Hi, we need a small tracked robot chassis for a rental firm. They hire it to film crews, colleges and trade shows, who bolt on cameras, sensors or cases and drive it by ordinary 2.4 GHz radio. Hirers are rough with it: they drag it out of vans by the handle, so allow for a 300 N pull backwards. It runs over cables, door sills and gravel, in dust but not in rain. Heavy kit shouldn't be hammered on the way. We expect to build about 200 a year.

It has to carry 50 kg spread over the deck on level ground, and it should turn on the spot with that load on. Empty, it should do at least 0.5 m/s. Keep it within 550 mm long, 470 wide and 200 high, with everything that sticks out, and under 12 kg with its battery. I want 60 mm of clearance between the tracks even when loaded. It runs on 12 V and should last an hour at an average of 50 W. Their kit fits two hole patterns: four M6 screws on 130 x 130 mm, and four 4 mm holes on 59 x 92 mm. It mustn't roll away on a sloping yard when it's switched off.

Between hires they have half an hour and hand tools, and a worn or bent side must be swapped in that time. Staff should see the battery voltage and charge it without opening anything, and one switch must cut both drives. Aim for a build cost of about 900 euros, including a first-year share of any tooling.

The designer's answer:

**What the load asks of the tracks**

The robot is budgeted at 9.25 kg, so with 50 kg aboard it weighs 59.25 x 9.81 = 581 N. I assume 7 % rolling resistance and a grip of 0.7. The track middles are 332 mm apart and the ground contact is 246 mm long.

| Case | Pull per track | Torque at 33 mm radius |
|---|---|---|
| Level, 50 kg | 581 x 0.07 / 2 = 20 N | 0.7 N m |
| Turn on the spot, 15 kg | 31 N scrub + 8 N rolling | 1.3 N m |
| Turn on the spot, 50 kg | 0.7 x 581 x 246 / (4 x 332) = 75 N, + 20 N | 3.1 N m |

A 12 V worm gear motor of 1.2 N m rated and 3 N m peak covers the first case, and the second for short turns. The third needs about 2.6 times its rating, with bridges, fuses and battery to match. At 900 euros I keep the small motors, which leaves that shortfall. Curing it takes motors rated for at least 3.1 N m, to be chosen once the assumed grip has been measured; the buyer must say whether that is worth their cost and weight. The worm should also hold the robot when it is off, so there is no brake.

**Main choices**

| Question | Option | At the brief's limits | Result |
|---|---|---|---|
| Hull | On top of the tracks | 150 track + 92 hull = 242 mm high | Over 200 mm |
| | Between the tracks | 173 mm over the deck screws | Chosen |
| Road wheels | Fixed axles | Every sill lifts the hull and its load | Too harsh |
| | One spring per wheel | Eight springs and anchors | Dearer |
| | Two arms sharing a spring | Four springs | Chosen |
| Sprocket | On the motor shaft | Its middle is 42 mm from the gearbox; the shaft is 15 mm long | Doesn't reach |
| | In its own bearings | Only torque reaches the motor | Chosen |
| Hull making | Moulded | A 25,000 euro mould is 125 euros each in year one | Too dear |
| | Folded sheet | No tooling | Chosen |

**Hull and deck**

Tub and cover are 1 mm stainless 304, which doesn't rust where hirers scratch the paint. Together they weigh about 2.5 kg; 2 mm sheet would add as much again and take the sum of the pieces past 12 kg.

Plain 1 mm sheet won't carry the deck load: 490 N x 223 / 8 on a 288 mm wide strip gives 285 MPa, and 304 yields at about 205. Three channels, 22 wide and 18 deep, are therefore spot welded underneath. With all 490 N on the middle of one, it sees 27.3 N m / 158 mm³ = 173 MPa. The outer two hold closed M6 nuts on the 130 x 130 pattern.

The handle is a 6 x 12 mm bar on 132 mm centres. Taken as simply supported, 300 N gives 9.9 N m / 72 mm³ = 138 MPa. A channel behind the rear wall takes the pull to the side walls: 150 N x 58 mm / 49 mm³ is about 180 MPa.

**Bogies that work under load**

Each bogie has two forks crossing on one shaft, with one tension spring between their upper levers. Stop bars in curved slots allow 12° of swing, 9 mm at the wheel. The spring (3 mm wire, 17 mm outside, 9 coils, 33 N/mm) is stretched 2 mm at rest and 11 mm with both arms up, so 67 to 367 N. Coil shear is then 485 x 1.34 = 650 MPa.

At the upper stop a wheel carries 367 x 18.9 / 45.7 = 152 N. With 50 kg on the deck's middle, each rear wheel carries about 96 N of payload and 11 N of robot. A jolt of 1.3 to 1.4 g therefore brings the rear arms to their stops.

**Track, sprocket and tension**

The track is rubber over nylon cord, 58 mm wide, with 68 inner lugs at a pitch of 14.8 mm. The sprocket's 14 pockets make the same pitch on a 33 mm radius. This is the one piece that gets a mould, since nothing folded or turned replaces it.

The idler slides 5 mm back and 11 mm forward, pushed by two M5 screws and clamped by two more.

**Drive and coupling**

210 rpm on a 33 mm radius is 0.73 m/s at 12 V, and 0.67 m/s at the battery's 11.1 V. The sprocket hub runs in a 608 bearing from the outer plate and a 6803 in a housing on the inner one. An acetal Oldham disc joins it to the motor. At 3 N m the hub's narrow tongue presses on the disc with about 24 MPa.

**Materials and processes at 200 a year**

| Pieces | Material | Process |
|---|---|---|
| Tub, cover, rails, stiffener, deck beams | Stainless 304, 1 mm | Laser, fold, spot weld, powder coat |
| Side plates, tension lugs | Stainless 304, 2 and 3 mm | Laser, weld, powder coat |
| Swing arms | Stainless 304, 2 mm | Laser, ream |
| Axles, shafts, pins, stop bars, drive dogs | Stainless 303 | Turn, tap; dog milled |
| Wheels, hubs, drums, spacers, cross bars | Aluminium 6061-T6 | Turn; hub's tongue milled |
| Sprocket stars | Aluminium 6061-T6, 10 mm | Laser, drill |
| Handle | Aluminium 6063-T6 | Bend, tap |
| Pivot collars, coupling discs | Acetal | Turn; disc's slots milled |
| Track sliders | PA12 | Powder print |
| Tracks | Natural rubber on nylon cord | Compression mould |
| Springs | Spring steel | Coil |
| Driver board | FR4 | Etch, solder |

Folding asks for corner reliefs and open seams; laser cutting asks for flat outlines. The inner and outer side plates share one outline.

**Bought parts and wiring**

Bought are the gear motors, their thermal fuses, bearings, plain bushes, battery, receiver, voltmeter, switch, charging socket, connectors and fasteners. An hour at 50 W needs 50 Wh. Three cells of 3 Ah hold 33 Wh, so the pack has six: 11.1 V x 6 Ah = 67 Wh.

The switch's line runs through a thermal fuse on each motor to a timer on the driver board. The timer holds the main relay, so the switch cuts both drives, a second after it opens. No cable crosses a moving joint, and the panel leads have slack to lift the cover. The receiver looks out through a plastic pane in the floor.

**Assembly and swapping a side**

1. Weld and coat the sheet parts, glue a thermal fuse on each motor, then fit the handle, cross bars and motors to the tub.
2. Build each track unit on its inner plate: bars, bogies, sprocket, idler, track, then the outer plate.
3. Slide the unit onto the coupling and the three hull spacers, and bolt it on.
4. Fit board, battery and receiver, plug in the panel leads, and screw down the cover.

Three M5 bolts release a whole track unit, so staff swap it for a spare. A new track alone means also taking 16 screws out of the outer plate, which is a bench job.

**Check against the brief**

| Target | Verdict |
|---|---|
| 50 kg on level ground | Met by calculation: 0.7 of 1.2 N m; deck channel 173 of 205 MPa |
| Turn on the spot with 50 kg | **Missed**: about 15 kg; above that, wide curves |
| 0.5 m/s empty | Met by calculation: 0.67 m/s unloaded at 11.1 V |
| 550 x 470 x 200 mm | Met: 484 with the idler fully forward, 418 over the tension lugs, 173 |
| 12 kg | To be weighed: 9.25 budgeted; the sum of the pieces is nearer 10.5 |
| 60 mm clearance | Met: 78 empty, 69 with all arms at their stops. In the inner plates the pivot and stop screws have heads 1.5 mm high, which stay 0.5 mm behind the track's edge; common cap heads would stand up to 3 mm inside it and leave 51 with all arms up. The low heads' hold has to be tested |
| One hour at 50 W | Met by calculation: 67 Wh |
| Hole patterns | Met; screws in the 4 mm holes need nuts from below, with the cover off |
| 300 N on the handle | Met by calculation: 138 of about 170 MPa in the bar, 180 of 205 in the channel |
| Heavy kit not hammered | To be tested; from 1.3 g the rear arms hit steel stops, which need buffers or more travel |
| No rolling away | To be tested on a slope, loaded |
| Side swapped in 30 minutes | To be tested; three bolts |
| Voltage, charging, one switch | Met, all on the rear slope; the voltmeter reads only while the robot is switched on. A full charge takes at least 6 Ah / 3 A = 2 h: ask the buyer if the half hour between hires calls for a spare battery |
| Dust, no rain | To be tested; not sealed |
| Cables, sills, gravel | To be tested, empty and laden; at 50 kg little pull is left for a sill |
| 2.4 GHz radio | Range to be tested, as the receiver's pane faces the ground |
| 900 euros | Not costed, which needs quotes before release; served by small motors, folded sheet, shared plate outline and a single mould |

Weak spots, all still open:

- Laden, it climbs only about 3°: (73 − 40) / 581. Motors rated for 3.1 N m would make that about 15°.
- The worms lock, so a sudden stop is abrupt; the controller has to ramp the speed. If switching off cut the ramp too, a tall load could tip: the switch therefore starts the ramp, and the timer drops the relay a second later. Should the controller fail, the drives run on for that second and the stop is still abrupt. How tall a load then stays upright has to be worked out and compared with the hirers' kit.
- The resettable fuses don't open at 6 A, so the controller must also limit the motor current. Should it fail, a motor could overheat and start a fire, so each has a thermal fuse for 115 °C on the end of its can, in the main switch's line; a thermal switch would close again as the motor cools, and the robot could drive off by itself. Whether the fuse opens soon enough has to be tested on a blocked motor.
- The springs yield only above 67 x 24 / 41 = 39 N a wheel. Below about 15 kg on the deck's middle no arm yields, and at 50 kg the front ones, at about 38 N a wheel, hardly do. Curing it takes less stretch at rest, and a stiffer spring to keep the rear arms off their stops.
- The spring hooks are the most stressed wire and need a life test.
- The tension lugs are the widest points and will take knocks. They need a guard, for which the width limit leaves 26 mm a side.
- The 4 mm deck holes are open, two of them above the battery, whose steel strap lies right under both. Unused holes need plugs, which aren't in the model yet.

The model that follows doesn't have the stronger motors. I'm holding its release for the buyer's answer on them, for the quotes, and for the tests of the thermal fuses and the low screw heads.

design.py (build123d, millimetres) builds the pieces and their assembly, and ends with product, the parts list, where each made piece names the folder of its shop programs. Its other words: bodies: what moves as one, the first standing still; joins: how the copies of a body hold; joints: a tree, each at 0 in the pose drawn; stops: copies that meet at the end of a range; couples: gears, screws, belts and cables; rolls: how it runs on the floor; springs: their two ends; cables: drawn only; order: each copy with the way it comes from, and how far; show: about six seconds of the product at work; along: threaded on before the wire is fixed; bends: pressed aside as the other moves; carries: the load of its use; yearly: how many are made in a year; spec: the ratings, loads, sizes and flows of such a product; drives: what moves each axis; tools: tool points with their payload. Part 1 of 2:

FILE: design.py
"""Tracked robot chassis with sprung bogies. X forward, Y to the left, Z up; the handle is at the rear."""
from collections import defaultdict, namedtuple
from functools import cache
from math import asin, atan2, cos, degrees, hypot, radians, sin, tan, tau

from build123d import *


SIDES = {"right": -1, "left": 1}
CLEAR = {3: 3.4, 4: 4.5, 5: 5.5, 6: 6.6}  # clearance holes, ISO 273 medium
PITCH = {3: 0.5, 4: 0.7, 5: 0.8, 6: 1.0}
CLOSE = {4: 4.2, 5: 5.2, 6: 6.2}  # holes whose screws locate a bar
BREAK = 0.3  # edge break and lead-in of turned pieces
BRUSHED = 0.25  # edge break of the hull and the side plates; brushes round it, and it is drawn as a chamfer
UP = (Align.CENTER, Align.CENTER, Align.MIN)
DOWN = (Align.CENTER, Align.CENTER, Align.MAX)

# ---- Hull
SHEET, BEND_R, SEAM, RELIEF = 1, 1, 0.4, 1.2  # sheet, inside bend radius, gap in seams, corner relief
COVER_PLAY = 0.6  # a side, between cover and tub: two bends and two coats
DECK_Z, DECK_X, DECK_Y = 170, 144, 127  # height, half length, half width
TAIL_X, TAIL_ANGLE, LIP_Z = -174, 48, 127
NOSE_X, NOSE_ANGLE, CHIN_Z = 220, 21, 107
SKIRT_Z, SKIRT_STEP = 131, 12  # lower edge of the skirts and their deeper ends
FLOOR_Z, FLANGE_Y, STEM_H = 78, 103, 10
TUB_Y, TUB_X, TUB_TOP = DECK_Y - SHEET - COVER_PLAY, TAIL_X + SHEET + COVER_PLAY, DECK_Z - SHEET
TAIL_Y, STEM_X, LAP = DECK_Y - SHEET - SEAM, NOSE_X - SHEET - COVER_PLAY, SHEET / cos(radians(NOSE_ANGLE)) + SEAM  # LAP: nose and bow lie over the cheeks' edges
WALL_Y, FLOOR_TOP = TUB_Y - SHEET, FLOOR_Z + SHEET
TAIL_Z = DECK_Z + (TAIL_X + DECK_X) * tan(radians(TAIL_ANGLE))
SIDE_SCREWS = [(k * 112.5, s * 111.5) for s in (-1, 1) for k in (-1, 0, 1)]
END_SCREW_X, END_SCREW_Y = 132, 53.5
END_SCREWS = [(e * END_SCREW_X, s * END_SCREW_Y) for e in (-1, 1) for s in (-1, 1)]
PAYLOAD_HOLES = [(22.5, 130, 130, 7), (73.5, 59, 92, 4)]  # middle, pitch along, pitch across, diameter
RAIL_BACK, RAIL_FRONT, RAIL_DEEP, RAIL_NOTCH = 7, 12, 14, (20, 9)  # from the screws to each edge; room for the button
STIFFENER_W, STIFFENER_DEEP, STIFFENER_END, STIFFENER_MID = 20, 14, 10, 60  # its ends are shallower, to pass the gearboxes
BEAM_W, BEAM_DEEP, BEAM_END, BEAM_Y, BEAM_PLAY = 22, 18, 8, 118, 1.5  # channels under the deck, and their room in the tub's flanges
BEAM_X, BEAM_NUT_Y = [PAYLOAD_HOLES[0][0] + k * PAYLOAD_HOLES[0][1] / 2 for k in (-1, 0, 1)], PAYLOAD_HOLES[0][2] / 2
BLIND_NUT = (8.75, 11, 4, 12, 9)  # closed M6 clinch nut for the payload: hole, body, its height, length, thread
CLINCH, STANDOFF_D = (6.4, 8.7, 2), {3: 4.2, 4: 7.1}  # M5 nut: hole, body, height; standoffs; both of the hardened kind for stainless sheet
HANDLE_Z, HANDLE_SPAN, HANDLE_OUT, HANDLE_BAR, HANDLE_R, HANDLE_TAP = 115, 132, 22, (6, 12), 9, 8
PANEL_UP = 21  # from the foot of the rear slope to its fittings
METER_Y, METER_FACE, METER_CUT = 37, (48, 29), (45.5, 26.5)  # 0.56 inch panel voltmeter
BUTTON_Y, BUTTON_HOLE, SOCKET_Y, SOCKET_HOLE = -26, 16.2, -64, 12.2  # 16 mm push button, M12 barrel socket

# ---- Track units
GAUGE, GAP, PLATE = 332, 50, 2  # between track centres, between the plates, their thickness
FACE = GAP / 2 + PLATE
AXLE_Z, DRIVE_X, IDLER_X = 106.5, -139, 235
TRACK_W, BAND = 58, 4
NEUTRAL, CORD_T, CORD_W = 1.5, 0.6, 56  # the cord ply is the pitch line: from the band's inner face, thickness, width
CLEATS, CLEAT_H, CLEAT_FOOT, CLEAT_TIP, CLEAT_NOTCH, LOBE_R, CLEAT_X = 33, 8, 6, 3.5, (6, 3.5), 7, 68
LUGS, LUG_H, LUG_FOOT, LUG_TIP_R, LUG_TIP_W = 68, 6, (8, 9), 2.5, 7  # foot along and across; their pitch, 14.8, is the star's
GROOVE_W, GROOVE_DEEP = 10, 7
END_D, END_W, END_RIM = 63, 44, 3  # sprocket and idler
WHEEL_D, WHEEL_W, WHEEL_RIM = 50, 30, 3  # road wheels
WHEEL_Z = CLEAT_H + BAND + WHEEL_D / 2
MIDDLE_X, WHEEL_PITCH, PIVOT_Z = 46.5, 82, 64
BOGIE_X, REACH, DROP = (MIDDLE_X - WHEEL_PITCH, MIDDLE_X + WHEEL_PITCH), WHEEL_PITCH / 2, PIVOT_Z - WHEEL_Z
WHEEL_X = [x + e * REACH for x in BOGIE_X for e in (-1, 1)]
ARM_R, LEVER, LEVER_R, STOP_RIM, ARM_HOLLOWS = 9, (22, 24), 6, 8, [(29, -2, -6), (10, 22, -12)]
BUMP, SPARE_SWING = 12, 3  # an arm's travel up from its lower stop, where it stands unladen; its room beyond that at the other arm's stop
STOP, SPARE_STOP = (13.5, 2), (13.5, -4)  # from the pivot
SPACER_FLATS, SPACER_TAP, STOP_D, STOP_PLAY, TOMMY_D = 7, 10, 8, 0.5, 3  # a pin in the tommy hole holds a round bar while it is screwed
TIES = [(-94, 114), (-54.5, 107), (-15, 103), (29, 99), (74, 113.5), (106, 101.5), (148.5, 107.5), (180, 115)]
MOUNTS = [(-84, 89), (18.5, 115), (81, 89)]
PLATE_END_R, BUMPS = 22, [(-24.5, 121.5, 13), (18.5, 114, 22), (121, 121.5, 13)]
FOOT_Z, FOOT_R, FOOT_HOLE_Z = 45.5, 18, 41
ARCHES = [(BOGIE_X[0], 42, 15, 7.5), (MIDDLE_X, 46, 10, 13), (BOGIE_X[1], 42, 15, 7.5)]  # middle, height and radius of the corners, half their distance
PLATE_NOSE = [(201.5, 58, -15), (222, 113, 34), (IDLER_X, AXLE_Z, PLATE_END_R)]
SPARE_HOLES = {8.2: [(x, FOOT_HOLE_Z) for x in WHEEL_X], 6.5: [BUMPS[0][:2], BUMPS[2][:2]], 5.5: [(-116, 118), (-116, 88), (-83, 118)],
               5: [(-116, 68), (28.5, 66)], 4.5: [(192, 97), (180.5, 78.5)]}
VENT_X, VENT_Z, VENT_W, VENT_H, VENT_LEAN, VENT_R = (-65.5, -15, 38, 95, 147), 72, 8.5, 27.5, 20, 5
SLACKEN, TIGHTEN = 5, 11  # travel of the idler
TENSION_X, TENSION_T, TENSION_LUG, TENSION_TAB, TENSION_OFF, TAB_PLAY = 215.5, 3, (20, 16, 7), 16, 9, 0.3
COLLAR_D, COLLAR_L, TENSION_L, FOOT_NUT_H, JAM_NUT_H = 12, 4, 35, 4.7, 2.5
CAP_D, CAP_L, MOUNT_L = 20, 3.5, 90
PILLAR_D, SPIGOT_D, SPIGOT_L, SOCKET_DEEP, SPIGOT_PLAY = 13, 9, 3, 1.5, 0.2
HULL_SPACER_D, HULL_SPACER_L = 16, GAUGE / 2 - FACE - TUB_Y
PILOT_D, PILOT_L, PILOT_GRIP, PILOT_PLAY = 8, 5, 0.03, 0.2  # a hull spacer's pilot passes the wall and is pressed into the cross bar
CROSS_FLATS, CROSS_END, CROSS_SOCKET, CROSS_TAP = 11, WALL_Y - 0.1, 4.5, 14  # its ends leave room for the tub's coat; the thin walls give what their folds stray
SLIDER_R, SLIDER_CHEEK, SLIDER_WALL, SLIDER_PLAY = 15, 5, 2.5, 0.4
BEARING_ID, BEARING_OD, BEARING_W = 8, 22, 7  # 608 with rubber seals
BEARING_GAP, SHOULDER_BORE, SLEEVE_D = 3, 18, 11
BEARING_OUT = BEARING_GAP / 2 + BEARING_W
BEARING_SEAT, STUB_SEAT = BEARING_OD - 0.01, BEARING_ID + 0.005  # press fits: M7 and k5
FREE_SEAT, FREE_FLOAT = BEARING_OD + 0.01, 0.3  # a wheel's second bearing slides in H7 and stays off the shoulder
JOURNAL, SLEEVE_BORE, AXLE_SHORT, AXLE_TAP = BEARING_ID - 0.02, 8.1, 0.4, 11.5
BUSH_D, BUSH_FLANGE, BUSH_T = 10, 15, 1  # flanged plain bush 8 x 10 x 3
ARM_NEAR = 16.5  # inner face of the inner arm plates
ARM_FAR = ARM_NEAR + PLATE + BUSH_T
ARM_HOLE, ARM_SPIGOT, ARM_SPIGOT_L, ARM_TAP = 6, 5.95, 1.6, 9.2  # axle and spring pin stand in reamed holes of both plates of a fork
PIVOT_D, PIVOT_BORE, PIVOT_PLAY, PIVOT_FLOAT, PIVOT_COLLAR_D = 11, 8, 0.05, 0.25, 14
PIN_D, PIN_GROOVE = 9, (7, 4)  # groove diameter and width
SPRING_D, SPRING_WIRE, SPRING_COILS, SPRING_STRETCH = 17, 3, 9, 2  # 33 N/mm: 67 N as fitted, 370 N with both arms at their upper stops
SPRING_L = 2 * LEVER[0] + PIN_GROOVE[0] + SPRING_WIRE  # fitted, from the middle of one hook's wire to the other's
SPRING_FREE = SPRING_L - SPRING_STRETCH
EYE_LIFT = (PIN_D - PIN_GROOVE[0]) / 2 + 0.5  # out of its groove, so that a spring's eye passes along the pin
TEETH, BACKLASH, POCKET_R, DRUM_WEB, BARREL_D, BARREL_PLAY = 14, 1, 4, 3, 28, 0.05  # the round pockets let the lugs roll in and out
STUB_FLATS, STUB_NECK, STUB_TAP = 12, 2, 10
HUB_FLANGE, HUB_CIRCLE, HUB_SHOULDER = (46, 7), 38, (19.5, 1)
HUB_SEAT = GROOVE_W / 2 + DRUM_WEB
NECK_ID, NECK_OD, NECK_W = 17, 26, 5  # the sprocket's inner bearing, a 6803 with rubber seals
NECK_D, NECK_Z = NECK_ID + 0.008, -HUB_SEAT - HUB_FLANGE[1] - HUB_SHOULDER[1]  # press fit, k5
HUB_END = NECK_Z - NECK_W - 0.5
HOUSING_D, HOUSING_BORE, HOUSING_SEAT, HOUSING_SPIGOT, HOUSING_CIRCLE = 42, 24, NECK_OD + 0.01, 27, 35  # the outer ring slides in H7
COUPLING_D, TONGUE_W, TONGUE_H, TONGUE_PLAY, TONGUE_LEAD = 22, 5, 3.5, 0.1, 0.5  # Oldham coupling between gearbox and sprocket
DISC_L, DISC_BORE, DISC_FLOAT, DOG_L = 9, 10, 0.4, 8.5
DISC_Z = HUB_END - DISC_FLOAT - DISC_L
DOG_Z = DISC_Z - DISC_FLOAT - DOG_L

# ---- Motors and electrics
GEARBOX, GEARBOX_END, CAN_D, CAN_L, MOTOR_TILT = (58, 40, 35), 18, 37, 57, 10  # 5840-555 worm gear motor
SHAFT_D, SHAFT_OUT, SHAFT_FLAT, FLAT_L, MOTOR_BOSS, MOTOR_TAP, TAG_Y, TAG_L = 8, 15, 7, 12, 13, 6, 12, 8
MOTOR_HOLES = [(GEARBOX_END - GEARBOX[0] / 2 + i * 21, j * 14) for i in (-1, 1) for j in (-1, 1)]  # M4 on 42 x 28
RPM, RATED_TORQUE, PEAK_TORQUE = 210, 1.2, 3
CAN_END = GEARBOX_END - GEARBOX[0] - CAN_L
THERMAL_FUSE, THERMAL_FUSE_OFF, THERMAL_FUSE_WIRE = (6, 6, 3), 10.5, 2  # on the can's end: size, from the can's axis to its middle, height of its wires
BOARD, BOARD_X, BOARD_R, STANDOFF_L = (80, 150, 1.6), -34, 3, 8
BOARD_HOLES = [(i * 35.5, j * 70.5) for i in (-1, 1) for j in (-1, 0, 1)]
STANDOFF_Z = FLOOR_Z + STANDOFF_L
CONNECTORS = {"Battery": (15.7, 8.2, 12, 8), "Motor": (10.2, 5.2, 9, 6), "Panel": (17.4, 5.8, 7, 3), "Receiver": (12.4, 5.8, 7, 3), "Fuse": (7.4, 5.8, 7, 3)}  # XT60, XT30, JST XH: long, wide, header, plug
HEADER_WALL, HEADER_FLOOR, PLUG_GRIP = 0.8, 2, 0.02
POWER_PINS = {"Battery": (7.2, 4.5), "Motor": (5, 1.8)}  # pitch, hole
PORTS = {"battery": (25, 11.5, -90), "left motor": (0, 68, 0), "right motor": (0, -68, 180), "panel": (19.25, -31, 0), "receiver": (-24.75, -22, 0),
         "left fuse": (-7, 56, 90), "right fuse": (-7, -56, -90)}  # on the board: x, y, turn
BATTERY, BATTERY_X, BATTERY_R, PAD_T, PAD_SQUEEZE = (38, 135, 36), 50, 4, 3, 1
STRAP_W, STRAP_FOOT, STRAP_EAR, STRAP_PLAY = 24, 18, 12, 0.5
STRAP_H = FLOOR_TOP + BATTERY[2] + PAD_T - PAD_SQUEEZE + SHEET - STANDOFF_Z
STRAP_SCREW_Y = BATTERY[1] / 2 + STRAP_PLAY + 11
RECEIVER, RECEIVER_X, WINDOW, WINDOW_LAP, WINDOW_R = (22, 40, 12), 107, (50, 90, 3), 6, 5  # the receiver sees out through a plastic pane in the floor
MOTOR_WIRE, PANEL_WIRE, RECEIVER_WIRE = 2.4, 1.6, 3
CLIP_BASE, CLIP_BAND, CLIP_BORE = (19, 19, 1.5), (5, 1), {"Harness clip": 5, "Lead clip": RECEIVER_WIRE + 0.1}
MOTOR_CLIP, PANEL_CLIP_Y, RECEIVER_LEAD_Y = (-4, 134), -1.5, -12


# ---- Helpers
def polar(r, angle):
    return r * cos(radians(angle)), r * sin(radians(angle))


def round_circles(circles):
    """The outline that a taut string takes, anticlockwise round circles (x, y, radius); a negative radius is a hollow."""
    ways = [atan2(b[1] - a[1], b[0] - a[0]) + asin((a[2] - b[2]) / hypot(b[0] - a[0], b[1] - a[1])) for a, b in zip(circles, circles[1:] + circles[:1])]
    touch = lambda c, way: (c[0] + c[2] * sin(way), c[1] - c[2] * cos(way))
    with BuildSketch() as outline:
        with BuildLine():
            for k, c in enumerate(circles):
                if c[2]:
                    sweep = (ways[k] - ways[k - 1]) % tau - tau * (c[2] < 0)
                    ThreePointArc(touch(c, ways[k - 1]), touch(c, ways[k - 1] + sweep / 2), touch(c, ways[k]))
                Line(touch(c, ways[k]), touch(circles[(k + 1) % len(circles)], ways[k]))
        make_face()
    return outline.sketch


def turned(points):
    """Half section of a round piece along Z, from corners (diameter, z) or (diameter, z, chamfer)."""
    corners = [Vector(p[0] / 2, p[1]) for p in points]
    outline = []
    for k, (p, here) in enumerate(zip(points, corners)):
        near = (corners[k - 1], corners[(k + 1) % len(corners)])
        outline += [here + (n - here).normalized() * p[2] for n in near] if len(p) > 2 else [here]
    with BuildSketch(Plane.XZ) as section:
        Polygon(*outline, align=None)
    return section.sketch


def two_ends(upper, lower):
    """Corners of a section from its two halves; the lower one is given upside down."""
    return upper + [(p[0], -p[1], *p[2:]) for p in reversed(lower)]


def both_ends(half):
    """Corners of a section that is symmetric about z = 0."""
    return two_ends(half, half)


def tapped_end(size, end, depth):
    """Corners of a countersunk blind thread in the end face z = end, from the axis outward."""
    return [(0, end - depth), (size, end - depth), (size, end, BREAK)]


def corners(flats):
    """A hexagon bar's size across its corners, and the chamfer that takes them down to just inside the flats."""
    d = flats / cos(radians(30))
    return d, round((d - flats) / 2 + 0.2, 1)


def hexagon(flats):
    with BuildSketch() as bar:
        RegularPolygon(flats / 2, 6, major_radius=False)
    return bar.sketch


Flange = namedtuple("Flange", "plane parent start end angle axis")


def setback(angle=90):
    """From the outside corner of a bend to where its radius starts."""
    return (BEND_R + SHEET) * tan(radians(angle) / 2)


def fold(parent, start, end, angle):
    """A flange on its parent's edge from start to end (the parent lies to the left); a positive angle folds toward the parent's +Z."""
    plane = parent.plane
    start, end = (Vector(p) - plane.z_dir * (Vector(p) - plane.origin).dot(plane.z_dir) for p in (start, end))
    along = (start - end).normalized()
    axis = Axis((start + end) / 2 + plane.z_dir * (SHEET + BEND_R if angle > 0 else -BEND_R), along * (1 if angle > 0 else -1))
    origin = axis.position + ((start + end) / 2 - axis.position).rotate(axis, abs(angle))
    return Flange(Plane(origin, x_dir=along, z_dir=plane.z_dir.rotate(axis, abs(angle))), parent, start, end, angle, axis)


def base(z):
    return Flange(Plane.XY.offset(z), None, None, None, 0, None)


def edge_face(flange):
    """The sheet's section where the flange's bend starts."""
    up = flange.parent.plane.z_dir * SHEET
    return Face(Wire.make_polygon([flange.start, flange.end, flange.end + up, flange.start + up]))


def on(flange, *points):
    """Points of the product in the flange's own coordinates."""
    return [tuple(flange.plane.to_local_coords(Vector(p)))[:2] for p in points]


def panel(flange, *points):
    """The flange's outline: its bend line, then the given corners, which run from the bend's start round to its end."""
    half = (flange.end - flange.start).length / 2
    return Face(Wire.make_polygon([flange.plane.from_local_coords(p) for p in [(-half, 0), (half, 0), *points]]))


def straight(flange, length):
    half = (flange.end - flange.start).length / 2
    return panel(flange, (half, length), (-half, length))


def brushed(flange, outline, bends, edge):
    """The flange's flat, one sheet thick, with its edges broken where no bend starts."""
    flat = Solid.extrude(outline, flange.plane.z_dir * SHEET)
    free = [e for e in flat.edges().filter_by(flange.plane) if all(bend.distance_to(e.center()) > 0.01 for bend in bends)]
    return flat.chamfer(edge, None, free) if edge else flat


def taper(x):
    """How far nose, bow and cheeks have drawn in."""
    return (x - DECK_X) * tan(radians(NOSE_ANGLE))


def nose_point(x, s):
    return x, s * (DECK_Y - taper(x)), DECK_Z - taper(x)


def bow_point(x, s):
    return x, s * (DECK_Y - taper(x)), FLOOR_Z + taper(x)


def motor_plane(s):
    return Plane((DRIVE_X, s * WALL_Y, AXLE_Z), x_dir=(-cos(radians(MOTOR_TILT)), 0, -sin(radians(MOTOR_TILT))), z_dir=(0, s, 0))


def panel_plane(y):
    """On the outside of the rear slope: X to the right as seen from behind, Y up the slope."""
    dx, dz = polar(PANEL_UP, TAIL_ANGLE)
    return Plane((TAIL_X + dx, y, TAIL_Z + dz), x_dir=(0, -1, 0), z_dir=(-dz, 0, dx))


# ---- Hull
@cache
def cover_flanges():
    deck, f = base(TUB_TOP), {}
    rear, front, side = -DECK_X + setback(TAIL_ANGLE), DECK_X - setback(NOSE_ANGLE), DECK_Y - setback()
    f["tail"] = fold(deck, (rear, side - RELIEF, 0), (rear, RELIEF - side, 0), -TAIL_ANGLE)
    dx, dz = polar(setback(90 - TAIL_ANGLE), TAIL_ANGLE)
    f["lip"] = fold(f["tail"], (TAIL_X + dx, TAIL_Y, TAIL_Z + dz), (TAIL_X + dx, -TAIL_Y, TAIL_Z + dz), TAIL_ANGLE - 90)
    f["nose"] = fold(deck, (front, RELIEF - side, 0), (front, side - RELIEF, 0), -NOSE_ANGLE)
    x = NOSE_X - polar(setback(90 - NOSE_ANGLE), NOSE_ANGLE)[0]
    f["chin"] = fold(f["nose"], nose_point(x, -1), nose_point(x, 1), NOSE_ANGLE - 90)
    for name, s in SIDES.items():
        f[name + " skirt"] = fold(deck, *[(rear + RELIEF, s * side, 0), (front - RELIEF, s * side, 0)][::-s], -90)
        f[name + " cheek"] = fold(f[name + " skirt"], *[(front, 0, FLOOR_Z + LAP), (front, 0, DECK_Z - setback() - RELIEF)][::-s], -NOSE_ANGLE)
    return {"deck": deck, **f}


def make_cover(edge=BRUSHED):
    f = cover_flanges()
    rear, front, side, top = f["tail"].start.X, f["nose"].start.X, DECK_Y - setback(), DECK_Z - setback() - RELIEF
    with BuildPart() as cover:
        with BuildSketch(f["deck"].plane):
            with Locations(((rear + front) / 2, 0)):
                Rectangle(front - rear, 2 * side)
            with Locations(*[(x, s * side) for x in (rear, front) for s in (-1, 1)]):
                Circle(RELIEF, mode=Mode.SUBTRACT)
            with Locations(*SIDE_SCREWS, *END_SCREWS):
                Circle(CLEAR[5] / 2, mode=Mode.SUBTRACT)
            for x, along, across, d in PAYLOAD_HOLES:
                with Locations((x, 0)), GridLocations(along, across, 2, 2):
                    Circle(d / 2, mode=Mode.SUBTRACT)
        extrude(amount=SHEET)
        if edge:
            chamfer(cover.edges().filter_by(GeomType.CIRCLE).filter_by(lambda e: e.is_closed), edge)
        bends = [revolve(edge_face(flange), flange.axis, abs(flange.angle)) for flange in list(f.values())[1:]]
        foot = on(f["tail"], f["lip"].start)[0][1]
        add(brushed(f["tail"], panel(f["tail"], (TAIL_Y, RELIEF), (TAIL_Y, foot), (-TAIL_Y, foot), (-TAIL_Y, RELIEF)), bends, edge))
        add(brushed(f["lip"], straight(f["lip"], f["lip"].plane.origin.Z - LIP_Z), bends, edge))
        x = DECK_X + 4 * RELIEF
        corners = on(f["nose"], nose_point(x, -1), f["chin"].start, f["chin"].end, nose_point(x, 1))
        add(brushed(f["nose"], panel(f["nose"], *corners), bends, edge))
        add(brushed(f["chin"], straight(f["chin"], f["chin"].plane.origin.Z - CHIN_Z), bends, edge))
        for name, s in SIDES.items():
            skirt, cheek = f[name + " skirt"], f[name + " cheek"]
            corners = [(-DECK_X - (DECK_Z - top) / tan(radians(TAIL_ANGLE)), top), (TAIL_X, TAIL_Z), (TAIL_X, LIP_Z), (TAIL_X + SKIRT_STEP, LIP_Z),
                    (TAIL_X + SKIRT_STEP + SKIRT_Z - LIP_Z, SKIRT_Z), (DECK_X - 3 * SKIRT_STEP, SKIRT_Z), (DECK_X - SKIRT_STEP, FLOOR_Z + LAP), (front, FLOOR_Z + LAP), (front, top)]
            add(brushed(skirt, panel(skirt, *on(skirt, *[(x, 0, z) for x, z in corners])[::-s]), bends, edge))
            tip, x = NOSE_X - SHEET - SEAM, DECK_X + (DECK_Z - LAP - top) / tan(radians(NOSE_ANGLE))
            corners = [Vector(bow_point(tip, s)) + (0, 0, LAP), *[Vector(nose_point(at, s)) - (0, 0, LAP) for at in (tip, x)]]
            add(brushed(cheek, panel(cheek, *on(cheek, *corners)[::-s]), bends, edge))
        with BuildSketch(panel_plane(0)):
            with Locations((-METER_Y, 0)):
                Rectangle(*METER_CUT)
            with Locations((-BUTTON_Y, 0)):
                Circle(BUTTON_HOLE / 2)
            with Locations((-SOCKET_Y, 0)):
                Circle(SOCKET_HOLE / 2)
        extrude(amount=-SHEET, mode=Mode.SUBTRACT)
    return cover.part


@cache
def tub_flanges():
    floor, f = base(FLOOR_Z), {}
    rear, front, side, end = TUB_X + setback(), DECK_X - setback(NOSE_ANGLE), TUB_Y - setback(), END_SCREW_X - RAIL_FRONT - SEAM
    f["back"] = fold(floor, (rear, side - RELIEF, 0), (rear, RELIEF - side, 0), 90)
    f["bow"] = fold(floor, (front, RELIEF - side, 0), (front, side - RELIEF, 0), NOSE_ANGLE)
    x, y, z = bow_point(STEM_X - polar(setback(90 - NOSE_ANGLE), NOSE_ANGLE)[0], 1)
    f["stem"] = fold(f["bow"], (x, 2 * LAP - y, z), (x, y - 2 * LAP, z), 90 - NOSE_ANGLE)
    for name, s in SIDES.items():
        f[name + " wall"] = fold(floor, *[(rear + RELIEF, s * side, 0), (front - RELIEF, s * side, 0)][::-s], 90)
        f[name + " flange"] = fold(f[name + " wall"], *[(-end, 0, TUB_TOP - setback()), (end, 0, TUB_TOP - setback())][::-s], 90)
    return {"floor": floor, **f}


def make_tub(edge=BRUSHED):
    f = tub_flanges()
    rear, front, side, low, top = f["back"].start.X, f["bow"].start.X, TUB_Y - setback(), FLOOR_Z + setback() + RELIEF, TUB_TOP - setback()
    back_top, end = TAIL_Z - RELIEF, END_SCREW_X - RAIL_FRONT - SEAM
    with BuildPart() as tub:
        with BuildSketch(f["floor"].plane):
            with Locations(((rear + front) / 2, 0)):
                Rectangle(front - rear, 2 * side)
            with Locations(*[(x, s * side) for x in (rear, front) for s in (-1, 1)]):
                Circle(RELIEF, mode=Mode.SUBTRACT)
            with Locations(*[(BOARD_X + x, y) for x, y in BOARD_HOLES]):
                Circle(STANDOFF_D[3] / 2, mode=Mode.SUBTRACT)
            with Locations((BATTERY_X, -STRAP_SCREW_Y), (BATTERY_X, STRAP_SCREW_Y)):
                Circle(STANDOFF_D[4] / 2, mode=Mode.SUBTRACT)
        extrude(amount=SHEET)
        with BuildSketch(f["floor"].plane), Locations((RECEIVER_X, 0)):
            RectangleRounded(*[v - 2 * WINDOW_LAP for v in WINDOW[:2]], WINDOW_R)
        extrude(amount=SHEET, mode=Mode.SUBTRACT)
        if edge:  # the holes for standoffs and clinch nuts keep their square edges
            chamfer(tub.edges(Select.LAST).filter_by(Plane.XY), edge)
        bends = [revolve(edge_face(flange), flange.axis, abs(flange.angle)) for flange in list(f.values())[1:]]
        y = WALL_Y - SEAM
        add(brushed(f["back"], panel(f["back"], *on(f["back"], (0, y, low), (0, y, back_top), (0, -y, back_top), (0, -y, low))), bends, edge))
        near, far = DECK_X + 6 * RELIEF, f["stem"].start.X
        corners = [bow_point(near, -1), bow_point(far, -1), bow_point(far, 1), bow_point(near, 1)]
        add(brushed(f["bow"], panel(f["bow"], *on(f["bow"], *corners)), bends, edge))
        add(brushed(f["stem"], straight(f["stem"], STEM_H), bends, edge))
        for name, s in SIDES.items():
            wall, flange = f[name + " wall"], f[name + " flange"]
            shoulder = top - RELIEF
            corners = [(TUB_X, low), (TUB_X, back_top), (TUB_X + (shoulder - back_top) / tan(radians(TAIL_ANGLE)), shoulder), (-end, shoulder), (-end, top),
                    (end, top), (end, shoulder), (front - RELIEF, shoulder)]
            add(brushed(wall, panel(wall, *on(wall, *[(x, 0, z) for x, z in corners])[::-s]), bends, edge))
            add(brushed(flange, straight(flange, side - FLANGE_Y), bends, edge))
            with BuildSketch(motor_plane(s)):
                Circle(COUPLING_D / 2 + 1)
                with Locations(*MOTOR_HOLES):
                    Circle(CLEAR[4] / 2)
            extrude(amount=SHEET, mode=Mode.SUBTRACT)
            if edge:
                chamfer(tub.edges(Select.LAST).filter_by(GeomType.CIRCLE).filter_by(lambda e: e.is_closed and e.radius > CLEAR[4]), edge)
        with BuildSketch(Plane.XZ), Locations(*MOUNTS):
            Circle((PILOT_D + PILOT_PLAY) / 2)
        extrude(amount=TUB_Y, both=True, mode=Mode.SUBTRACT)
        with BuildSketch(Plane.XY.offset(TUB_TOP)):
            with Locations(*SIDE_SCREWS):
                Circle(CLINCH[0] / 2)
            with Locations(*[(x, 0) for x in BEAM_X]):
                RectangleRounded(BEAM_W + 2 * BEAM_PLAY, 2 * (BEAM_Y + BEAM_PLAY), BEAM_PLAY)
        extrude(amount=-SHEET, mode=Mode.SUBTRACT)
        with BuildSketch(Plane.YZ.offset(TUB_X)), Locations((-HANDLE_SPAN / 2, HANDLE_Z), (HANDLE_SPAN / 2, HANDLE_Z)):
            Circle(CLEAR[4] / 2)
        extrude(amount=SHEET, mode=Mode.SUBTRACT)
    return tub.part


@cache
def deck_rail_flanges():
    top, front, side = base(-SHEET), RAIL_FRONT - setback(), WALL_Y - setback()
    f = {"web": fold(top, (front, RELIEF - side, 0), (front, side - RELIEF, 0), -90)}
    for name, s in SIDES.items():
        f[name + " tab"] = fold(top, *[(-RAIL_BACK, s * side, 0), (front - RELIEF, s * side, 0)][::-s], -90)
    return {"top": top, **f}


def make_deck_rail():
    f = deck_rail_flanges()
    front, side = RAIL_FRONT - setback(), WALL_Y - setback()
    with BuildPart() as rail:
        with BuildSketch(f["top"].plane):
            with Locations(((front - RAIL_BACK) / 2, 0)):
                Rectangle(front + RAIL_BACK, 2 * side)
            with Locations((front, -side), (front, side)):
                Circle(RELIEF, mode=Mode.SUBTRACT)
            with Locations((0, -END_SCREW_Y), (0, END_SCREW_Y)):
                Circle(CLINCH[0] / 2, mode=Mode.SUBTRACT)
            with Locations((-RAIL_BACK, -BUTTON_Y), (-RAIL_BACK, BUTTON_Y)):
                RectangleRounded(2 * RAIL_NOTCH[1], RAIL_NOTCH[0], 4, mode=Mode.SUBTRACT)
        extrude(amount=SHEET)
        for flange in list(f.values())[1:]:
            revolve(edge_face(flange), flange.axis, 90)
            extrude(straight(flange, RAIL_DEEP - setback()), SHEET, dir=flange.plane.z_dir)
    return rail.part


@cache
def stiffener_flanges():
    web, f = base(-SHEET), {}
    x, y = STIFFENER_W / 2 - setback(), WALL_Y - setback()
    for name, s in SIDES.items():
        f[name + " flange"] = fold(web, (s * x, s * (RELIEF - y), 0), (s * x, s * (y - RELIEF), 0), -90)
        f[name + " tab"] = fold(web, (s * (x - RELIEF), s * y, 0), (s * (RELIEF - x), s * y, 0), -90)
    return {"web": web, **f}


def make_stiffener():  # it backs the handle
    f = stiffener_flanges()
    x, y, deep, end = STIFFENER_W / 2 - setback(), WALL_Y - setback(), STIFFENER_DEEP - setback(), STIFFENER_END - setback()
    half = [(y - RELIEF, end), (STIFFENER_MID + deep - end, end), (STIFFENER_MID, deep)]
    with BuildPart() as stiffener:
        with BuildSketch(f["web"].plane):
            Rectangle(2 * x, 2 * y)
            with GridLocations(2 * x, 2 * y, 2, 2):
                Circle(RELIEF, mode=Mode.SUBTRACT)
            with GridLocations(1, HANDLE_SPAN, 1, 2):
                Circle(CLEAR[4] / 2, mode=Mode.SUBTRACT)
        extrude(amount=SHEET)
        for name, flange in list(f.items())[1:]:
            revolve(edge_face(flange), flange.axis, 90)
            outline = straight(flange, end) if "tab" in name else panel(flange, *half, *[(-u, v) for u, v in reversed(half)])
            extrude(outline, SHEET, dir=flange.plane.z_dir)
    return stiffener.part


@cache
def deck_beam_flanges():
    web, x = base(-SHEET), BEAM_W / 2 - setback()
    return {"web": web, **{name + " flange": fold(web, (s * x, -s * BEAM_Y, 0), (s * x, s * BEAM_Y, 0), -90) for name, s in SIDES.items()}}


def make_deck_beam():  # one under each row of payload holes and one between them
    f = deck_beam_flanges()
    half = [(BEAM_Y, BEAM_END - setback()), (BEAM_NUT_Y, BEAM_DEEP - setback())]
    with BuildPart() as beam:
        with BuildSketch(f["web"].plane):
            Rectangle(BEAM_W - 2 * setback(), 2 * BEAM_Y)
            with GridLocations(1, 2 * BEAM_NUT_Y, 1, 2):
                Circle(BLIND_NUT[0] / 2, mode=Mode.SUBTRACT)
        extrude(amount=SHEET)
        for flange in list(f.values())[1:]:
            revolve(edge_face(flange), flange.axis, 90)
            extrude(panel(flange, *half, *[(-u, v) for u, v in reversed(half)]), SHEET, dir=flange.plane.z_dir)
    return beam.part


def make_radio_window():
    with BuildPart() as window:
        with BuildSketch():
            RectangleRounded(*WINDOW[:2], WINDOW_R)
        extrude(amount=WINDOW[2])
    return window.part


@cache
def battery_strap_flanges():
    top, f = base(STRAP_H - SHEET), {}
    x, y = (v / 2 + STRAP_PLAY - BEND_R for v in BATTERY[:2])
    for name, s in SIDES.items():
        f[name + " ear"] = fold(top, (s * x, -s * STRAP_W / 2, 0), (s * x, s * STRAP_W / 2, 0), -90)
        f[name + " leg"] = fold(top, (s * STRAP_W / 2, s * y, 0), (-s * STRAP_W / 2, s * y, 0), -90)
        f[name + " foot"] = fold(f[name + " leg"], (s * STRAP_W / 2, 0, setback()), (-s * STRAP_W / 2, 0, setback()), 90)
    return {"top": top, **f}


def make_battery_strap():
    f = battery_strap_flanges()
    x, y = (v + 2 * (STRAP_PLAY - BEND_R) for v in BATTERY[:2])
    length = {"ear": STRAP_EAR - setback(), "leg": STRAP_H - 2 * setback(), "foot": STRAP_FOOT - setback()}
    with BuildPart() as strap:
        with BuildSketch(f["top"].plane) as cross:
            Rectangle(x, STRAP_W)
            Rectangle(STRAP_W, y)
            fillet(cross.vertices().sort_by_distance((0, 0, 0))[:4], 4)
        extrude(amount=SHEET)
        for name, flange in list(f.items())[1:]:
            revolve(edge_face(flange), flange.axis, 90)
            extrude(straight(flange, length[name.split()[1]]), SHEET, dir=flange.plane.z_dir)
        with Locations((0, -STRAP_SCREW_Y), (0, STRAP_SCREW_Y)):
            Cylinder(CLEAR[4] / 2, SHEET, align=UP, mode=Mode.SUBTRACT)
    return strap.part


def make_handle():
    thick, high = HANDLE_BAR
    with BuildPart() as handle:
        with BuildSketch() as bow:
            RectangleRounded(2 * HANDLE_OUT, HANDLE_SPAN + thick, HANDLE_R + thick / 2)
            RectangleRounded(2 * (HANDLE_OUT - thick), HANDLE_SPAN - thick, HANDLE_R - thick / 2, mode=Mode.SUBTRACT)
            split(bisect_by=Plane.YZ, keep=Keep.BOTTOM)
        extrude(amount=high / 2, both=True)
        with BuildSketch(Plane.YZ), GridLocations(HANDLE_SPAN, 1, 2, 1):
            Circle(2)  # M4
        extrude(amount=-HANDLE_TAP, mode=Mode.SUBTRACT)
    return handle.part


def make_cross_bar():
    (d, edge), floor = corners(CROSS_FLATS), CROSS_END - CROSS_SOCKET
    with BuildPart() as bar:
        revolve(turned(both_ends([(0, floor - CROSS_TAP), (5, floor - CROSS_TAP), (5, floor), (PILOT_D, floor), (PILOT_D, CROSS_END, BREAK), (d, CROSS_END, edge)])))
        extrude(hexagon(CROSS_FLATS), CROSS_END, both=True, mode=Mode.INTERSECT)
    return bar.part


# ---- Side frames
STOPS = [(x + e * STOP[0], PIVOT_Z + STOP[1]) for x in BOGIE_X for e in (-1, 1)]
HOUSING_SCREWS = [polar(HOUSING_CIRCLE / 2, 120 * k) for k in range(3)]
SLIDER_AT, SLIDER_TIE = MOUNTS[1], TIES[3]


def side_plate(drive_hole):
    """Both plates of a track unit share one outline and one pattern of holes."""
    edge = [(DRIVE_X, AXLE_Z, PLATE_END_R), (WHEEL_X[0], FOOT_Z, FOOT_R)]
    for (x, z, r, half), foot in zip(ARCHES, WHEEL_X[1:]):
        edge += [(x - half, z, -r), (x + half, z, -r), (foot, FOOT_Z, FOOT_R)]
    with BuildSketch() as plate:
        add(round_circles(edge + PLATE_NOSE))
        for x, z, r in BUMPS:
            with Locations((x, z)):
                Circle(r)
        holes = [*SPARE_HOLES.items(), (CLEAR[4], TIES), (CLOSE[4], STOPS), (CLOSE[5], [(x, PIVOT_Z) for x in BOGIE_X]), (SPIGOT_D + SPIGOT_PLAY, MOUNTS),
                 (4, [(x + e * SPARE_STOP[0], PIVOT_Z + SPARE_STOP[1]) for x in BOGIE_X for e in (-1, 1)]), (drive_hole, [(DRIVE_X, AXLE_Z)])]
        for d, places in holes:
            with Locations(*places):
                Circle(d / 2, mode=Mode.SUBTRACT)
        with BuildSketch(mode=Mode.PRIVATE) as vent:
            Polygon((0, 0), (VENT_W, 0), (VENT_W + VENT_LEAN, VENT_H), (VENT_LEAN, VENT_H), align=None)
            fillet(vent.vertices().sort_by(Axis.X)[1:3], VENT_R)
        with Locations(*[(x, VENT_Z) for x in VENT_X]):
            add(vent.sketch, mode=Mode.SUBTRACT)
        with Locations((IDLER_X + (TIGHTEN - SLACKEN) / 2, AXLE_Z)):
            SlotOverall(SLACKEN + TIGHTEN + 5, CLEAR[5], mode=Mode.SUBTRACT)
        with Locations((TENSION_X, AXLE_Z)):
            Rectangle(TENSION_T + TAB_PLAY, TENSION_TAB + TAB_PLAY, mode=Mode.SUBTRACT)
    return plate.sketch


def make_outer_plate(edge=BRUSHED):
    with BuildPart() as plate:
        extrude(side_plate(CLOSE[6]), PLATE)
        if edge:
            chamfer(plate.edges().filter_by(Plane.XY), edge)
    return plate.part


def make_inner_plate(edge=BRUSHED):
    with BuildPart() as plate:
        extrude(side_plate(HOUSING_SPIGOT + SPIGOT_PLAY), PLATE)
        with Locations((DRIVE_X, AXLE_Z)), Locations(*HOUSING_SCREWS):
            Cylinder(CLEAR[3] / 2, PLATE, align=UP, mode=Mode.SUBTRACT)
        if edge:
            chamfer(plate.edges().filter_by(Plane.XY), edge)
    return plate.part


def make_tension_lug():
    high, out, corner = TENSION_LUG
    with BuildPart() as lug:
        with BuildSketch() as outline:
            Rectangle(high, out, align=(Align.CENTER, Align.MIN))
            fillet(outline.vertices().group_by(Axis.Y)[-1], corner)
            Rectangle(TENSION_TAB, PLATE, align=(Align.CENTER, Align.MAX))
            with Locations((0, TENSION_OFF)):
                Circle(2.5, mode=Mode.SUBTRACT)  # M5
        extrude(amount=TENSION_T)
    return lug.part


def make_plate_spacer():
    d, edge = corners(SPACER_FLATS)
    with BuildPart() as spacer:
        revolve(turned(both_ends([*tapped_end(4, GAP / 2, SPACER_TAP), (d, GAP / 2, edge)])))
        extrude(hexagon(SPACER_FLATS), GAP / 2, both=True, mode=Mode.INTERSECT)
    return spacer.part


def make_stop_bar():
    with BuildPart() as bar:
        revolve(turned(both_ends([*tapped_end(4, GAP / 2, SPACER_TAP), (STOP_D, GAP / 2, BREAK)])))
        Cylinder(TOMMY_D / 2, 2 * STOP_D, rotation=(90, 0, 0), mode=Mode.SUBTRACT)
    return bar.part


def make_track_slider():  # it carries the top run clear of the plates' edges, behind their middle lobe
    crown = AXLE_Z + END_D / 2 - SLIDER_AT[1] - SLIDER_R
    tie, bore, eye = (SLIDER_TIE[0] - SLIDER_AT[0], SLIDER_TIE[1] - SLIDER_AT[1]), PILLAR_D + SLIDER_PLAY, corners(SPACER_FLATS)[0] + 2 * SLIDER_PLAY
    end = (GAP - SLIDER_PLAY) / 2
    with BuildPart() as slider:
        with BuildSketch(Plane.XY.offset(-end), Plane.XY.offset(end - SLIDER_CHEEK)):
            add(round_circles([(0, crown, SLIDER_R), (0, 0, bore / 2 + SLIDER_WALL + 1), (*tie, eye / 2 + SLIDER_WALL)]))
            with Locations(tie):
                Circle(eye / 2, mode=Mode.SUBTRACT)
        extrude(amount=SLIDER_CHEEK)
        Cylinder(bore / 2 + SLIDER_WALL, 2 * end)
        Cylinder(bore / 2, 2 * end, mode=Mode.SUBTRACT)
        chamfer([e for e in slider.edges().filter_by(GeomType.CIRCLE) if abs(e.radius - bore / 2) < 0.01], 0.5)
    return slider.part


def make_pillar():
    end = GAP / 2 + SPIGOT_L
    with BuildPart() as pillar:
        revolve(turned(both_ends([(CLEAR[5], end, BREAK), (SPIGOT_D, end, BREAK), (SPIGOT_D, GAP / 2), (PILLAR_D, GAP / 2, BREAK)])))
    return pillar.part


def socket_end(d):
    """Corners of an end face z = 0 that takes a pillar's spigot, from the bolt hole outward."""
    socket = SPIGOT_D + SPIGOT_PLAY
    return [(CLEAR[5], SOCKET_DEEP), (socket, SOCKET_DEEP), (socket, 0, BREAK), (d, 0, BREAK)]


def make_mount_cap():
    with BuildPart() as cap:
        revolve(turned([*socket_end(CAP_D), (CAP_D, CAP_L, BREAK), (CLEAR[5], CAP_L)]))
    return cap.part


def make_hull_spacer():
    pilot, end = PILOT_D + PILOT_GRIP, HULL_SPACER_L + PILOT_L
    with BuildPart() as spacer:
        revolve(turned([*socket_end(HULL_SPACER_D), (HULL_SPACER_D, HULL_SPACER_L, BREAK), (pilot, HULL_SPACER_L), (pilot, end, BREAK), (CLEAR[5], end)]))
    return spacer.part


# ---- Bogies
ARM_ENDS = [(REACH, -DROP), (-LEVER[0], LEVER[1])]
PIVOT_SHOULDER = ARM_NEAR - BUSH_T - PIVOT_FLOAT


def make_swing_arm():
    r, at = hypot(*STOP), degrees(atan2(STOP[1], STOP[0]))
    ends = degrees(STOP_PLAY / r)
    with BuildPart() as arm:
        with BuildSketch():
            add(round_circles([(0, 0, ARM_R), (REACH, -DROP, ARM_R), ARM_HOLLOWS[0], (*STOP, STOP_RIM), ARM_HOLLOWS[1], (-LEVER[0], LEVER[1], LEVER_R),
                               (*polar(r, 180 - at - BUMP - SPARE_SWING), -STOP_D / 2 - STOP_PLAY)]))
            Circle(BUSH_D / 2, mode=Mode.SUBTRACT)
            with Locations(*ARM_ENDS):
                Circle(ARM_HOLE / 2, mode=Mode.SUBTRACT)
            travel = Edge.make_circle(r, start_angle=at - BUMP + ends, end_angle=at - ends)
            SlotArc(travel, STOP_D + 2 * STOP_PLAY, mode=Mode.SUBTRACT)  # its ends stop the arm on a stop bar
        extrude(amount=PLATE)
    return arm.part


def make_pivot_shaft():
    journal = PIVOT_BORE - PIVOT_PLAY
    with BuildPart() as shaft:
        revolve(turned(both_ends([*tapped_end(5, GAP / 2, AXLE_TAP), (journal, GAP / 2, BREAK), (journal, PIVOT_SHOULDER), (PIVOT_D, PIVOT_SHOULDER, BREAK)])))
        Cylinder(TOMMY_D / 2, 2 * PIVOT_D, rotation=(90, 0, 0), mode=Mode.SUBTRACT)
    return shaft.part


def sleeve(bore, d, length):
    return turned([(bore, 0, BREAK), (d, 0, BREAK), (d, length, BREAK), (bore, length, BREAK)])


PIVOT_COLLAR_L = GAP / 2 - ARM_FAR - PLATE - PIVOT_FLOAT


def make_pivot_collar():
    with BuildPart() as collar:
        revolve(sleeve(SLEEVE_BORE, PIVOT_COLLAR_D, PIVOT_COLLAR_L))
    return collar.part


def spigot_end(face, shoulder, d):
    """Corners of a tapped end whose spigot stands in the arm plate that begins at z = face, from the axis outward."""
    end = face + ARM_SPIGOT_L
    return [*tapped_end(4, end, ARM_TAP), (ARM_SPIGOT, end, BREAK), (ARM_SPIGOT, shoulder), (d, shoulder, BREAK)]


def make_spring_pin():  # its groove lies on the track's middle
    d, wide = PIN_GROOVE
    with BuildPart() as pin:
        revolve(turned(two_ends(*[[*spigot_end(face, face, PIN_D), (PIN_D, wide / 2), (d, wide / 2)] for face in (ARM_FAR, ARM_NEAR)])))
    return pin.part


def make_bogie_spring():
    mean, body = SPRING_D - SPRING_WIRE, (SPRING_COILS + 1) * SPRING_WIRE
    with BuildPart() as spring:
        with Locations((0, 0, mean / 2), (0, 0, SPRING_L - mean / 2)):
            Torus(mean / 2, SPRING_WIRE / 2, rotation=(90, 0, 0))
        with Locations((0, 0, SPRING_L / 2)):
            Cylinder(SPRING_D / 2, body)
            Cylinder(SPRING_D / 2 - SPRING_WIRE, body, mode=Mode.SUBTRACT)
            Box(2 * SPRING_D, 2 * SPRING_D, SPRING_L, mode=Mode.INTERSECT)
    return spring.part


# ---- Wheels
def wheel_section(d, wide, rim):
    """Dished on both faces, with the groove for the track's lugs. The bearing at -Z is pressed to its shoulder; the one at +Z floats."""
    half = lambda seat, shoulder: [(SHOULDER_BORE, shoulder), (seat, shoulder), (seat, BEARING_OUT, 0.5), (d - 2 * rim, BEARING_OUT), (d - 2 * rim, wide / 2, 0.5),
                                   (d, wide / 2, 1), (d, GROOVE_W / 2), (d - 2 * GROOVE_DEEP, GROOVE_W / 2)]
    return turned(two_ends(half(FREE_SEAT, BEARING_GAP / 2 - FREE_FLOAT), half(BEARING_SEAT, BEARING_GAP / 2)))


def make_road_wheel():
    with BuildPart() as wheel:
        revolve(wheel_section(WHEEL_D, WHEEL_W, WHEEL_RIM))
    return wheel.part


def make_idler():
    with BuildPart() as idler:
        revolve(wheel_section(END_D, END_W, END_RIM))
    return idler.part


AXLE_COLLAR = [(JOURNAL, BEARING_GAP / 2), (SLEEVE_D, BEARING_GAP / 2, BREAK)]  # it parts the inner rings; each journal is a little shorter than what is clamped on it


def make_wheel_axle():
    with BuildPart() as axle:
        revolve(turned(two_ends(*[spigot_end(face, face - AXLE_SHORT, JOURNAL) + AXLE_COLLAR for face in (ARM_FAR, ARM_NEAR)])))
    return axle.part


def make_idler_axle():
    end = GAP / 2 - AXLE_SHORT
    with BuildPart() as axle:
        revolve(turned(both_ends([*tapped_end(5, end, AXLE_TAP), (JOURNAL, end, BREAK), *AXLE_COLLAR])))
    return axle.part


def make_short_sleeve():
    with BuildPart() as short:
        revolve(sleeve(SLEEVE_BORE, SLEEVE_D, ARM_NEAR - BEARING_OUT))
    return short.part


def make_long_sleeve():
    with BuildPart() as long:
        revolve(sleeve(SLEEVE_BORE, SLEEVE_D, ARM_FAR - BEARING_OUT))
    return long.part


def make_idler_sleeve():
    with BuildPart() as idler:
        revolve(sleeve(SLEEVE_BORE, SLEEVE_D, GAP / 2 - BEARING_OUT))
    return idler.part


# ---- Sprockets
SCREW_CIRCLE = [polar(HUB_CIRCLE / 2, 120 * k) for k in range(3)]
SET_SCREW_WAYS = [(1, 0, 0), (0, 1, 0)]


def make_drive_hub():
    flange_d, back, barrel, tip = HUB_FLANGE[0], -HUB_SEAT - HUB_FLANGE[1], BARREL_D - BARREL_PLAY, HUB_END - TONGUE_H
    with BuildPart() as hub:
        revolve(turned([(0, tip), (NECK_D, tip, 0.5), (NECK_D, NECK_Z), (HUB_SHOULDER[0], NECK_Z), (HUB_SHOULDER[0], back), (flange_d, back, 0.5),
                        (flange_d, -HUB_SEAT, 0.5), (barrel, -HUB_SEAT), (barrel, BEARING_OUT, 0.5), (BEARING_SEAT, BEARING_OUT, 0.5), (BEARING_SEAT, BEARING_GAP / 2),
                        (SHOULDER_BORE, BEARING_GAP / 2), (SHOULDER_BORE, -HUB_SEAT), (0, -HUB_SEAT)]))
        with BuildSketch(Plane.XY.offset(back)), Locations(*SCREW_CIRCLE):
            Circle(2)  # M4
        extrude(amount=HUB_FLANGE[1], mode=Mode.SUBTRACT)
        with BuildSketch(Plane.XY.offset(tip)):
            Circle(NECK_D)
            Rectangle(2 * NECK_D, TONGUE_W, mode=Mode.SUBTRACT)
        extrude(amount=TONGUE_H, mode=Mode.SUBTRACT)
    return hub.part

def make_drive_dog():
    top = DOG_L + TONGUE_H
    with BuildPart() as dog:
        revolve(turned([(SHAFT_D, 0, 0.5), (COUPLING_D, 0, BREAK), (COUPLING_D, top, BREAK), (SHAFT_D, top)]))
        with BuildSketch(Plane.XY.offset(DOG_L)):
            Circle(COUPLING_D)
            Rectangle(TONGUE_W, 2 * COUPLING_D, mode=Mode.SUBTRACT)
        extrude(amount=TONGUE_H, mode=Mode.SUBTRACT)
        with BuildSketch(*[Plane((0, 0, DOG_L / 2), z_dir=way) for way in SET_SCREW_WAYS]):
            Circle(2.5)  # M5 set screws, the first on the shaft's flat
        extrude(amount=COUPLING_D / 2, mode=Mode.SUBTRACT)
    return dog.part


def make_coupling_disc():  # it slides on both tongues, so that only torque passes
    half = (TONGUE_W + TONGUE_PLAY) / 2
    with BuildPart() as disc:
        revolve(sleeve(DISC_BORE, COUPLING_D, DISC_L))
        for plane, face, way in ((Plane.XZ, 0, 1), (Plane.YZ, DISC_L, -1)):
            side = [(half + TONGUE_LEAD, face), (half, face + way * TONGUE_LEAD), (half, face + way * TONGUE_H)]
            with BuildSketch(plane):
                Polygon(*(side + [(-x, z) for x, z in reversed(side)])[::way], align=None)
            extrude(amount=COUPLING_D, both=True, mode=Mode.SUBTRACT)
    return disc.part


HOUSING_L, HOUSING_SPIGOT_L, HOUSING_DEEP = GAP / 2 + NECK_Z, PLATE - 0.2, NECK_W + FREE_FLOAT


def make_bearing_housing():  # its face z = 0 lies on the inner plate
    floor = HOUSING_L - HOUSING_DEEP
    with BuildPart() as housing:
        revolve(turned([(HOUSING_BORE, -HOUSING_SPIGOT_L, BREAK), (HOUSING_SPIGOT, -HOUSING_SPIGOT_L, BREAK), (HOUSING_SPIGOT, 0), (HOUSING_D, 0, 0.5),
                        (HOUSING_D, HOUSING_L, 0.5), (HOUSING_SEAT, HOUSING_L, 0.5), (HOUSING_SEAT, floor), (HOUSING_BORE, floor)]))
        with Locations(*HOUSING_SCREWS):
            Cylinder(1.5, HOUSING_L, align=UP, mode=Mode.SUBTRACT)  # M3
    return housing.part


def make_sprocket_drum():
    inside, wide = END_D - 2 * END_RIM, (END_W - GROOVE_W) / 2
    with BuildPart() as drum:
        revolve(turned([(BARREL_D, 0, 0.5), (END_D, 0, 0.5), (END_D, wide, 1), (inside, wide, 0.5), (inside, DRUM_WEB), (BARREL_D, DRUM_WEB, 0.5)]))
        with Locations(*SCREW_CIRCLE):
            Cylinder(CLEAR[4] / 2, DRUM_WEB, align=UP, mode=Mode.SUBTRACT)
    return drum.part


def make_sprocket_star():
    rim, mouth = END_D / 2, (LUG_FOOT[0] + BACKLASH) / 2
    with BuildPart() as star:
        with BuildSketch() as teeth:
            Circle(rim)
            with PolarLocations(0, TEETH):
                add(round_circles([(rim, -mouth, 0), (rim, mouth, 0), (rim - GROOVE_DEEP + POCKET_R, 0, POCKET_R)]), mode=Mode.SUBTRACT)
            fillet([v for v in teeth.vertices() if hypot(v.X, v.Y) > rim - 0.01], 1)
            Circle((BARREL_D + 0.1) / 2, mode=Mode.SUBTRACT)
            with Locations(*SCREW_CIRCLE):
                Circle(CLEAR[4] / 2, mode=Mode.SUBTRACT)
        extrude(amount=GROOVE_W)
    return star.part


def make_stub_axle():
    (d, edge), neck = corners(STUB_FLATS), BEARING_OUT + STUB_NECK
    with BuildPart() as stub:
        revolve(turned([*tapped_end(6, GAP / 2, STUB_TAP), (d, GAP / 2, edge), (d, neck, BREAK), (SLEEVE_D, neck), (SLEEVE_D, BEARING_OUT, BREAK), (STUB_SEAT, BEARING_OUT),
                        (STUB_SEAT, BEARING_GAP / 2, 0.5), (0, BEARING_GAP / 2)]))
        extrude(hexagon(STUB_FLATS), GAP / 2, mode=Mode.INTERSECT)
    return stub.part


# ---- Track
def track_loop(out):
    """The face inside the track, this far out from the band's inner side."""
    return round_circles([(DRIVE_X, AXLE_Z, END_D / 2 + out), (WHEEL_X[0], WHEEL_Z, WHEEL_D / 2 + out),
                          (WHEEL_X[-1], WHEEL_Z, WHEEL_D / 2 + out), (IDLER_X, AXLE_Z, END_D / 2 + out)])


@cache
def track_places(count):
    """Even places on the pitch line, X along the track and Y outward."""
    line = track_loop(NEUTRAL).wire()
    first, middle = line.param_at_point((CLEAT_X, AXLE_Z + END_D / 2 + NEUTRAL)), line.bounding_box().center()
    places = []
    for k in range(count):
        at, way = line.position_at((first + k / count) % 1), line.tangent_at((first + k / count) % 1)
        way *= 1 if way.cross(at - middle).Z > 0 else -1
        places.append(Location(at, degrees(atan2(way.Y, way.X))))
    return places


def make_track_cord():  # 28 turns of cord, wound from one edge of the band; they are drawn as one ply
    with BuildPart() as cord:
        with BuildSketch(Plane.XY.offset(-TRACK_W / 2)):
            add(track_loop(NEUTRAL + CORD_T / 2))
            add(track_loop(NEUTRAL - CORD_T / 2), mode=Mode.SUBTRACT)
        extrude(amount=CORD_W)
    return cord.part


def make_track():
    foot, (notch_w, notch_deep) = BAND - NEUTRAL, CLEAT_NOTCH
    crest = foot + CLEAT_H
    with BuildPart() as cleat:
        with BuildSketch(Plane.ZY):
            right = [(TRACK_W / 2, 0, 0), (TRACK_W / 2, foot, 0), (TRACK_W / 2 - LOBE_R - 0.5, crest - LOBE_R, LOBE_R), (notch_w / 2 + LOBE_R - 1, crest - LOBE_R, LOBE_R)]
            add(round_circles([*right, (0, crest - notch_deep + 1.5, -1.5), *[(-x, y, r) for x, y, r in reversed(right)]]))
        extrude(amount=CLEAT_FOOT / 2, both=True)
        with BuildSketch():
            add(round_circles([(CLEAT_FOOT / 2, 0, 0), (0, crest - CLEAT_TIP / 2 + 0.2, CLEAT_TIP / 2), (-CLEAT_FOOT / 2, 0, 0)]))
        extrude(amount=TRACK_W, both=True, mode=Mode.INTERSECT)
    with BuildPart() as lug:
        (long, wide), tip = (v / 2 for v in LUG_FOOT), -NEUTRAL - LUG_H
        extrude(round_circles([(long, -NEUTRAL, 0), (long, -CORD_T, 0), (-long, -CORD_T, 0), (-long, -NEUTRAL, 0), (0, tip + LUG_TIP_R, LUG_TIP_R)]), wide, both=True)
        with BuildSketch(Plane.ZY):
            Polygon((wide, 0), (-wide, 0), (-LUG_TIP_W / 2, tip - 0.1), (LUG_TIP_W / 2, tip - 0.1), align=None)
        extrude(amount=LUG_FOOT[0], both=True, mode=Mode.INTERSECT)
    with BuildPart() as track:
        with BuildSketch():
            add(track_loop(BAND))
            add(track_loop(0), mode=Mode.SUBTRACT)
        extrude(amount=TRACK_W / 2, both=True)
        with Locations(*track_places(LUGS)):
            add(lug.part)
        with Locations(*track_places(CLEATS)):
            add(cleat.part)
        add(make_track_cord(), mode=Mode.SUBTRACT)
    return track.part


def port_kind(port):
    return port.split()[-1].title()


def make_driver_board():
    with BuildPart() as board:
        with BuildSketch():
            RectangleRounded(*BOARD[:2], BOARD_R)
            with Locations(*BOARD_HOLES):
                Circle(1.6, mode=Mode.SUBTRACT)
            for port, (x, y, turn) in PORTS.items():
                if port_kind(port) in POWER_PINS:
                    pitch, hole = POWER_PINS[port_kind(port)]
                    with Locations(Pos(x, y) * Rot(Z=turn)), GridLocations(pitch, 1, 2, 1):
                        Circle(hole / 2, mode=Mode.SUBTRACT)
        extrude(amount=BOARD[2])
    return board.part


# ---- Bought parts
HEADS = {"ISO4762": {4: (7, 4, 3), 5: (8.5, 5, 4), 6: (10, 6, 5)}, "ISO7380": {4: (7.6, 2.2, 2.5), 5: (9.5, 2.75, 3)}, "ISO7045": {3: (5.6, 2.4, 3), 4: (8, 3.1, 4.4)},
         "LOW": {4: (7, 1.5, 2.5), 5: (9, 1.5, 3)}}  # extra-low cap heads, which stay behind the track's edge


def make_screw(standard, size, length):
    d, high, key = HEADS[standard][size]
    with BuildPart() as screw:
        if standard in ("ISO4762", "LOW"):
            revolve(turned([(0, 0), (d, 0), (d, high, size / 10), (0, high)]))
        else:
            rim, top = (0.15 * high, 0.21 * d) if standard == "ISO7380" else (0.45 * high, 0.3 * d)
            with BuildSketch(Plane.XZ):
                with BuildLine():
                    Polyline((top, high), (0, high), (0, 0), (d / 2, 0), (d / 2, rim))
                    RadiusArc((d / 2, rim), (top, high), -0.6 * d)
                make_face()
            revolve()
        revolve(turned([(0, -length), (size, -length, 0.12 * size), (size, 0), (0, 0)]))
        with BuildSketch(Plane.XY.offset(high)):
            if standard == "ISO7045":
                Rectangle(key, key / 5)
                Rectangle(key / 5, key)
            else:
                RegularPolygon(key / 2, 6, major_radius=False)
        extrude(amount=-max(0.55 * high, 1.2), mode=Mode.SUBTRACT)
    return screw.part


def make_set_screw():
    with BuildPart() as screw:
        revolve(turned([(0, -6), (5, -6, 0.6), (5, 0), (0, 0)]))
        with BuildSketch():
            RegularPolygon(1.25, 6, major_radius=False)
        extrude(amount=-2.3, mode=Mode.SUBTRACT)
    return screw.part


def make_nut(bore, flats, high):
    with BuildPart() as nut:
        revolve(turned([(bore, 0), (flats, 0), (1.16 * flats, 0.5), (1.16 * flats, high - 0.5), (flats, high), (bore, high)]))
        with BuildSketch():
            RegularPolygon(flats / 2 + 0.01, 6, major_radius=False)
        extrude(amount=high, mode=Mode.INTERSECT)
    return nut.part


def make_ring(bore, d, high):
    with BuildPart() as ring:
        revolve(turned([(bore, 0), (d, 0), (d, high), (bore, high)]))
    return ring.part


def make_outer_ring(bore, d, wide):
    with BuildPart() as ring:
        revolve(turned([(bore, 0), (d, 0, BREAK), (d, wide, BREAK), (bore, wide)]))
    return ring.part
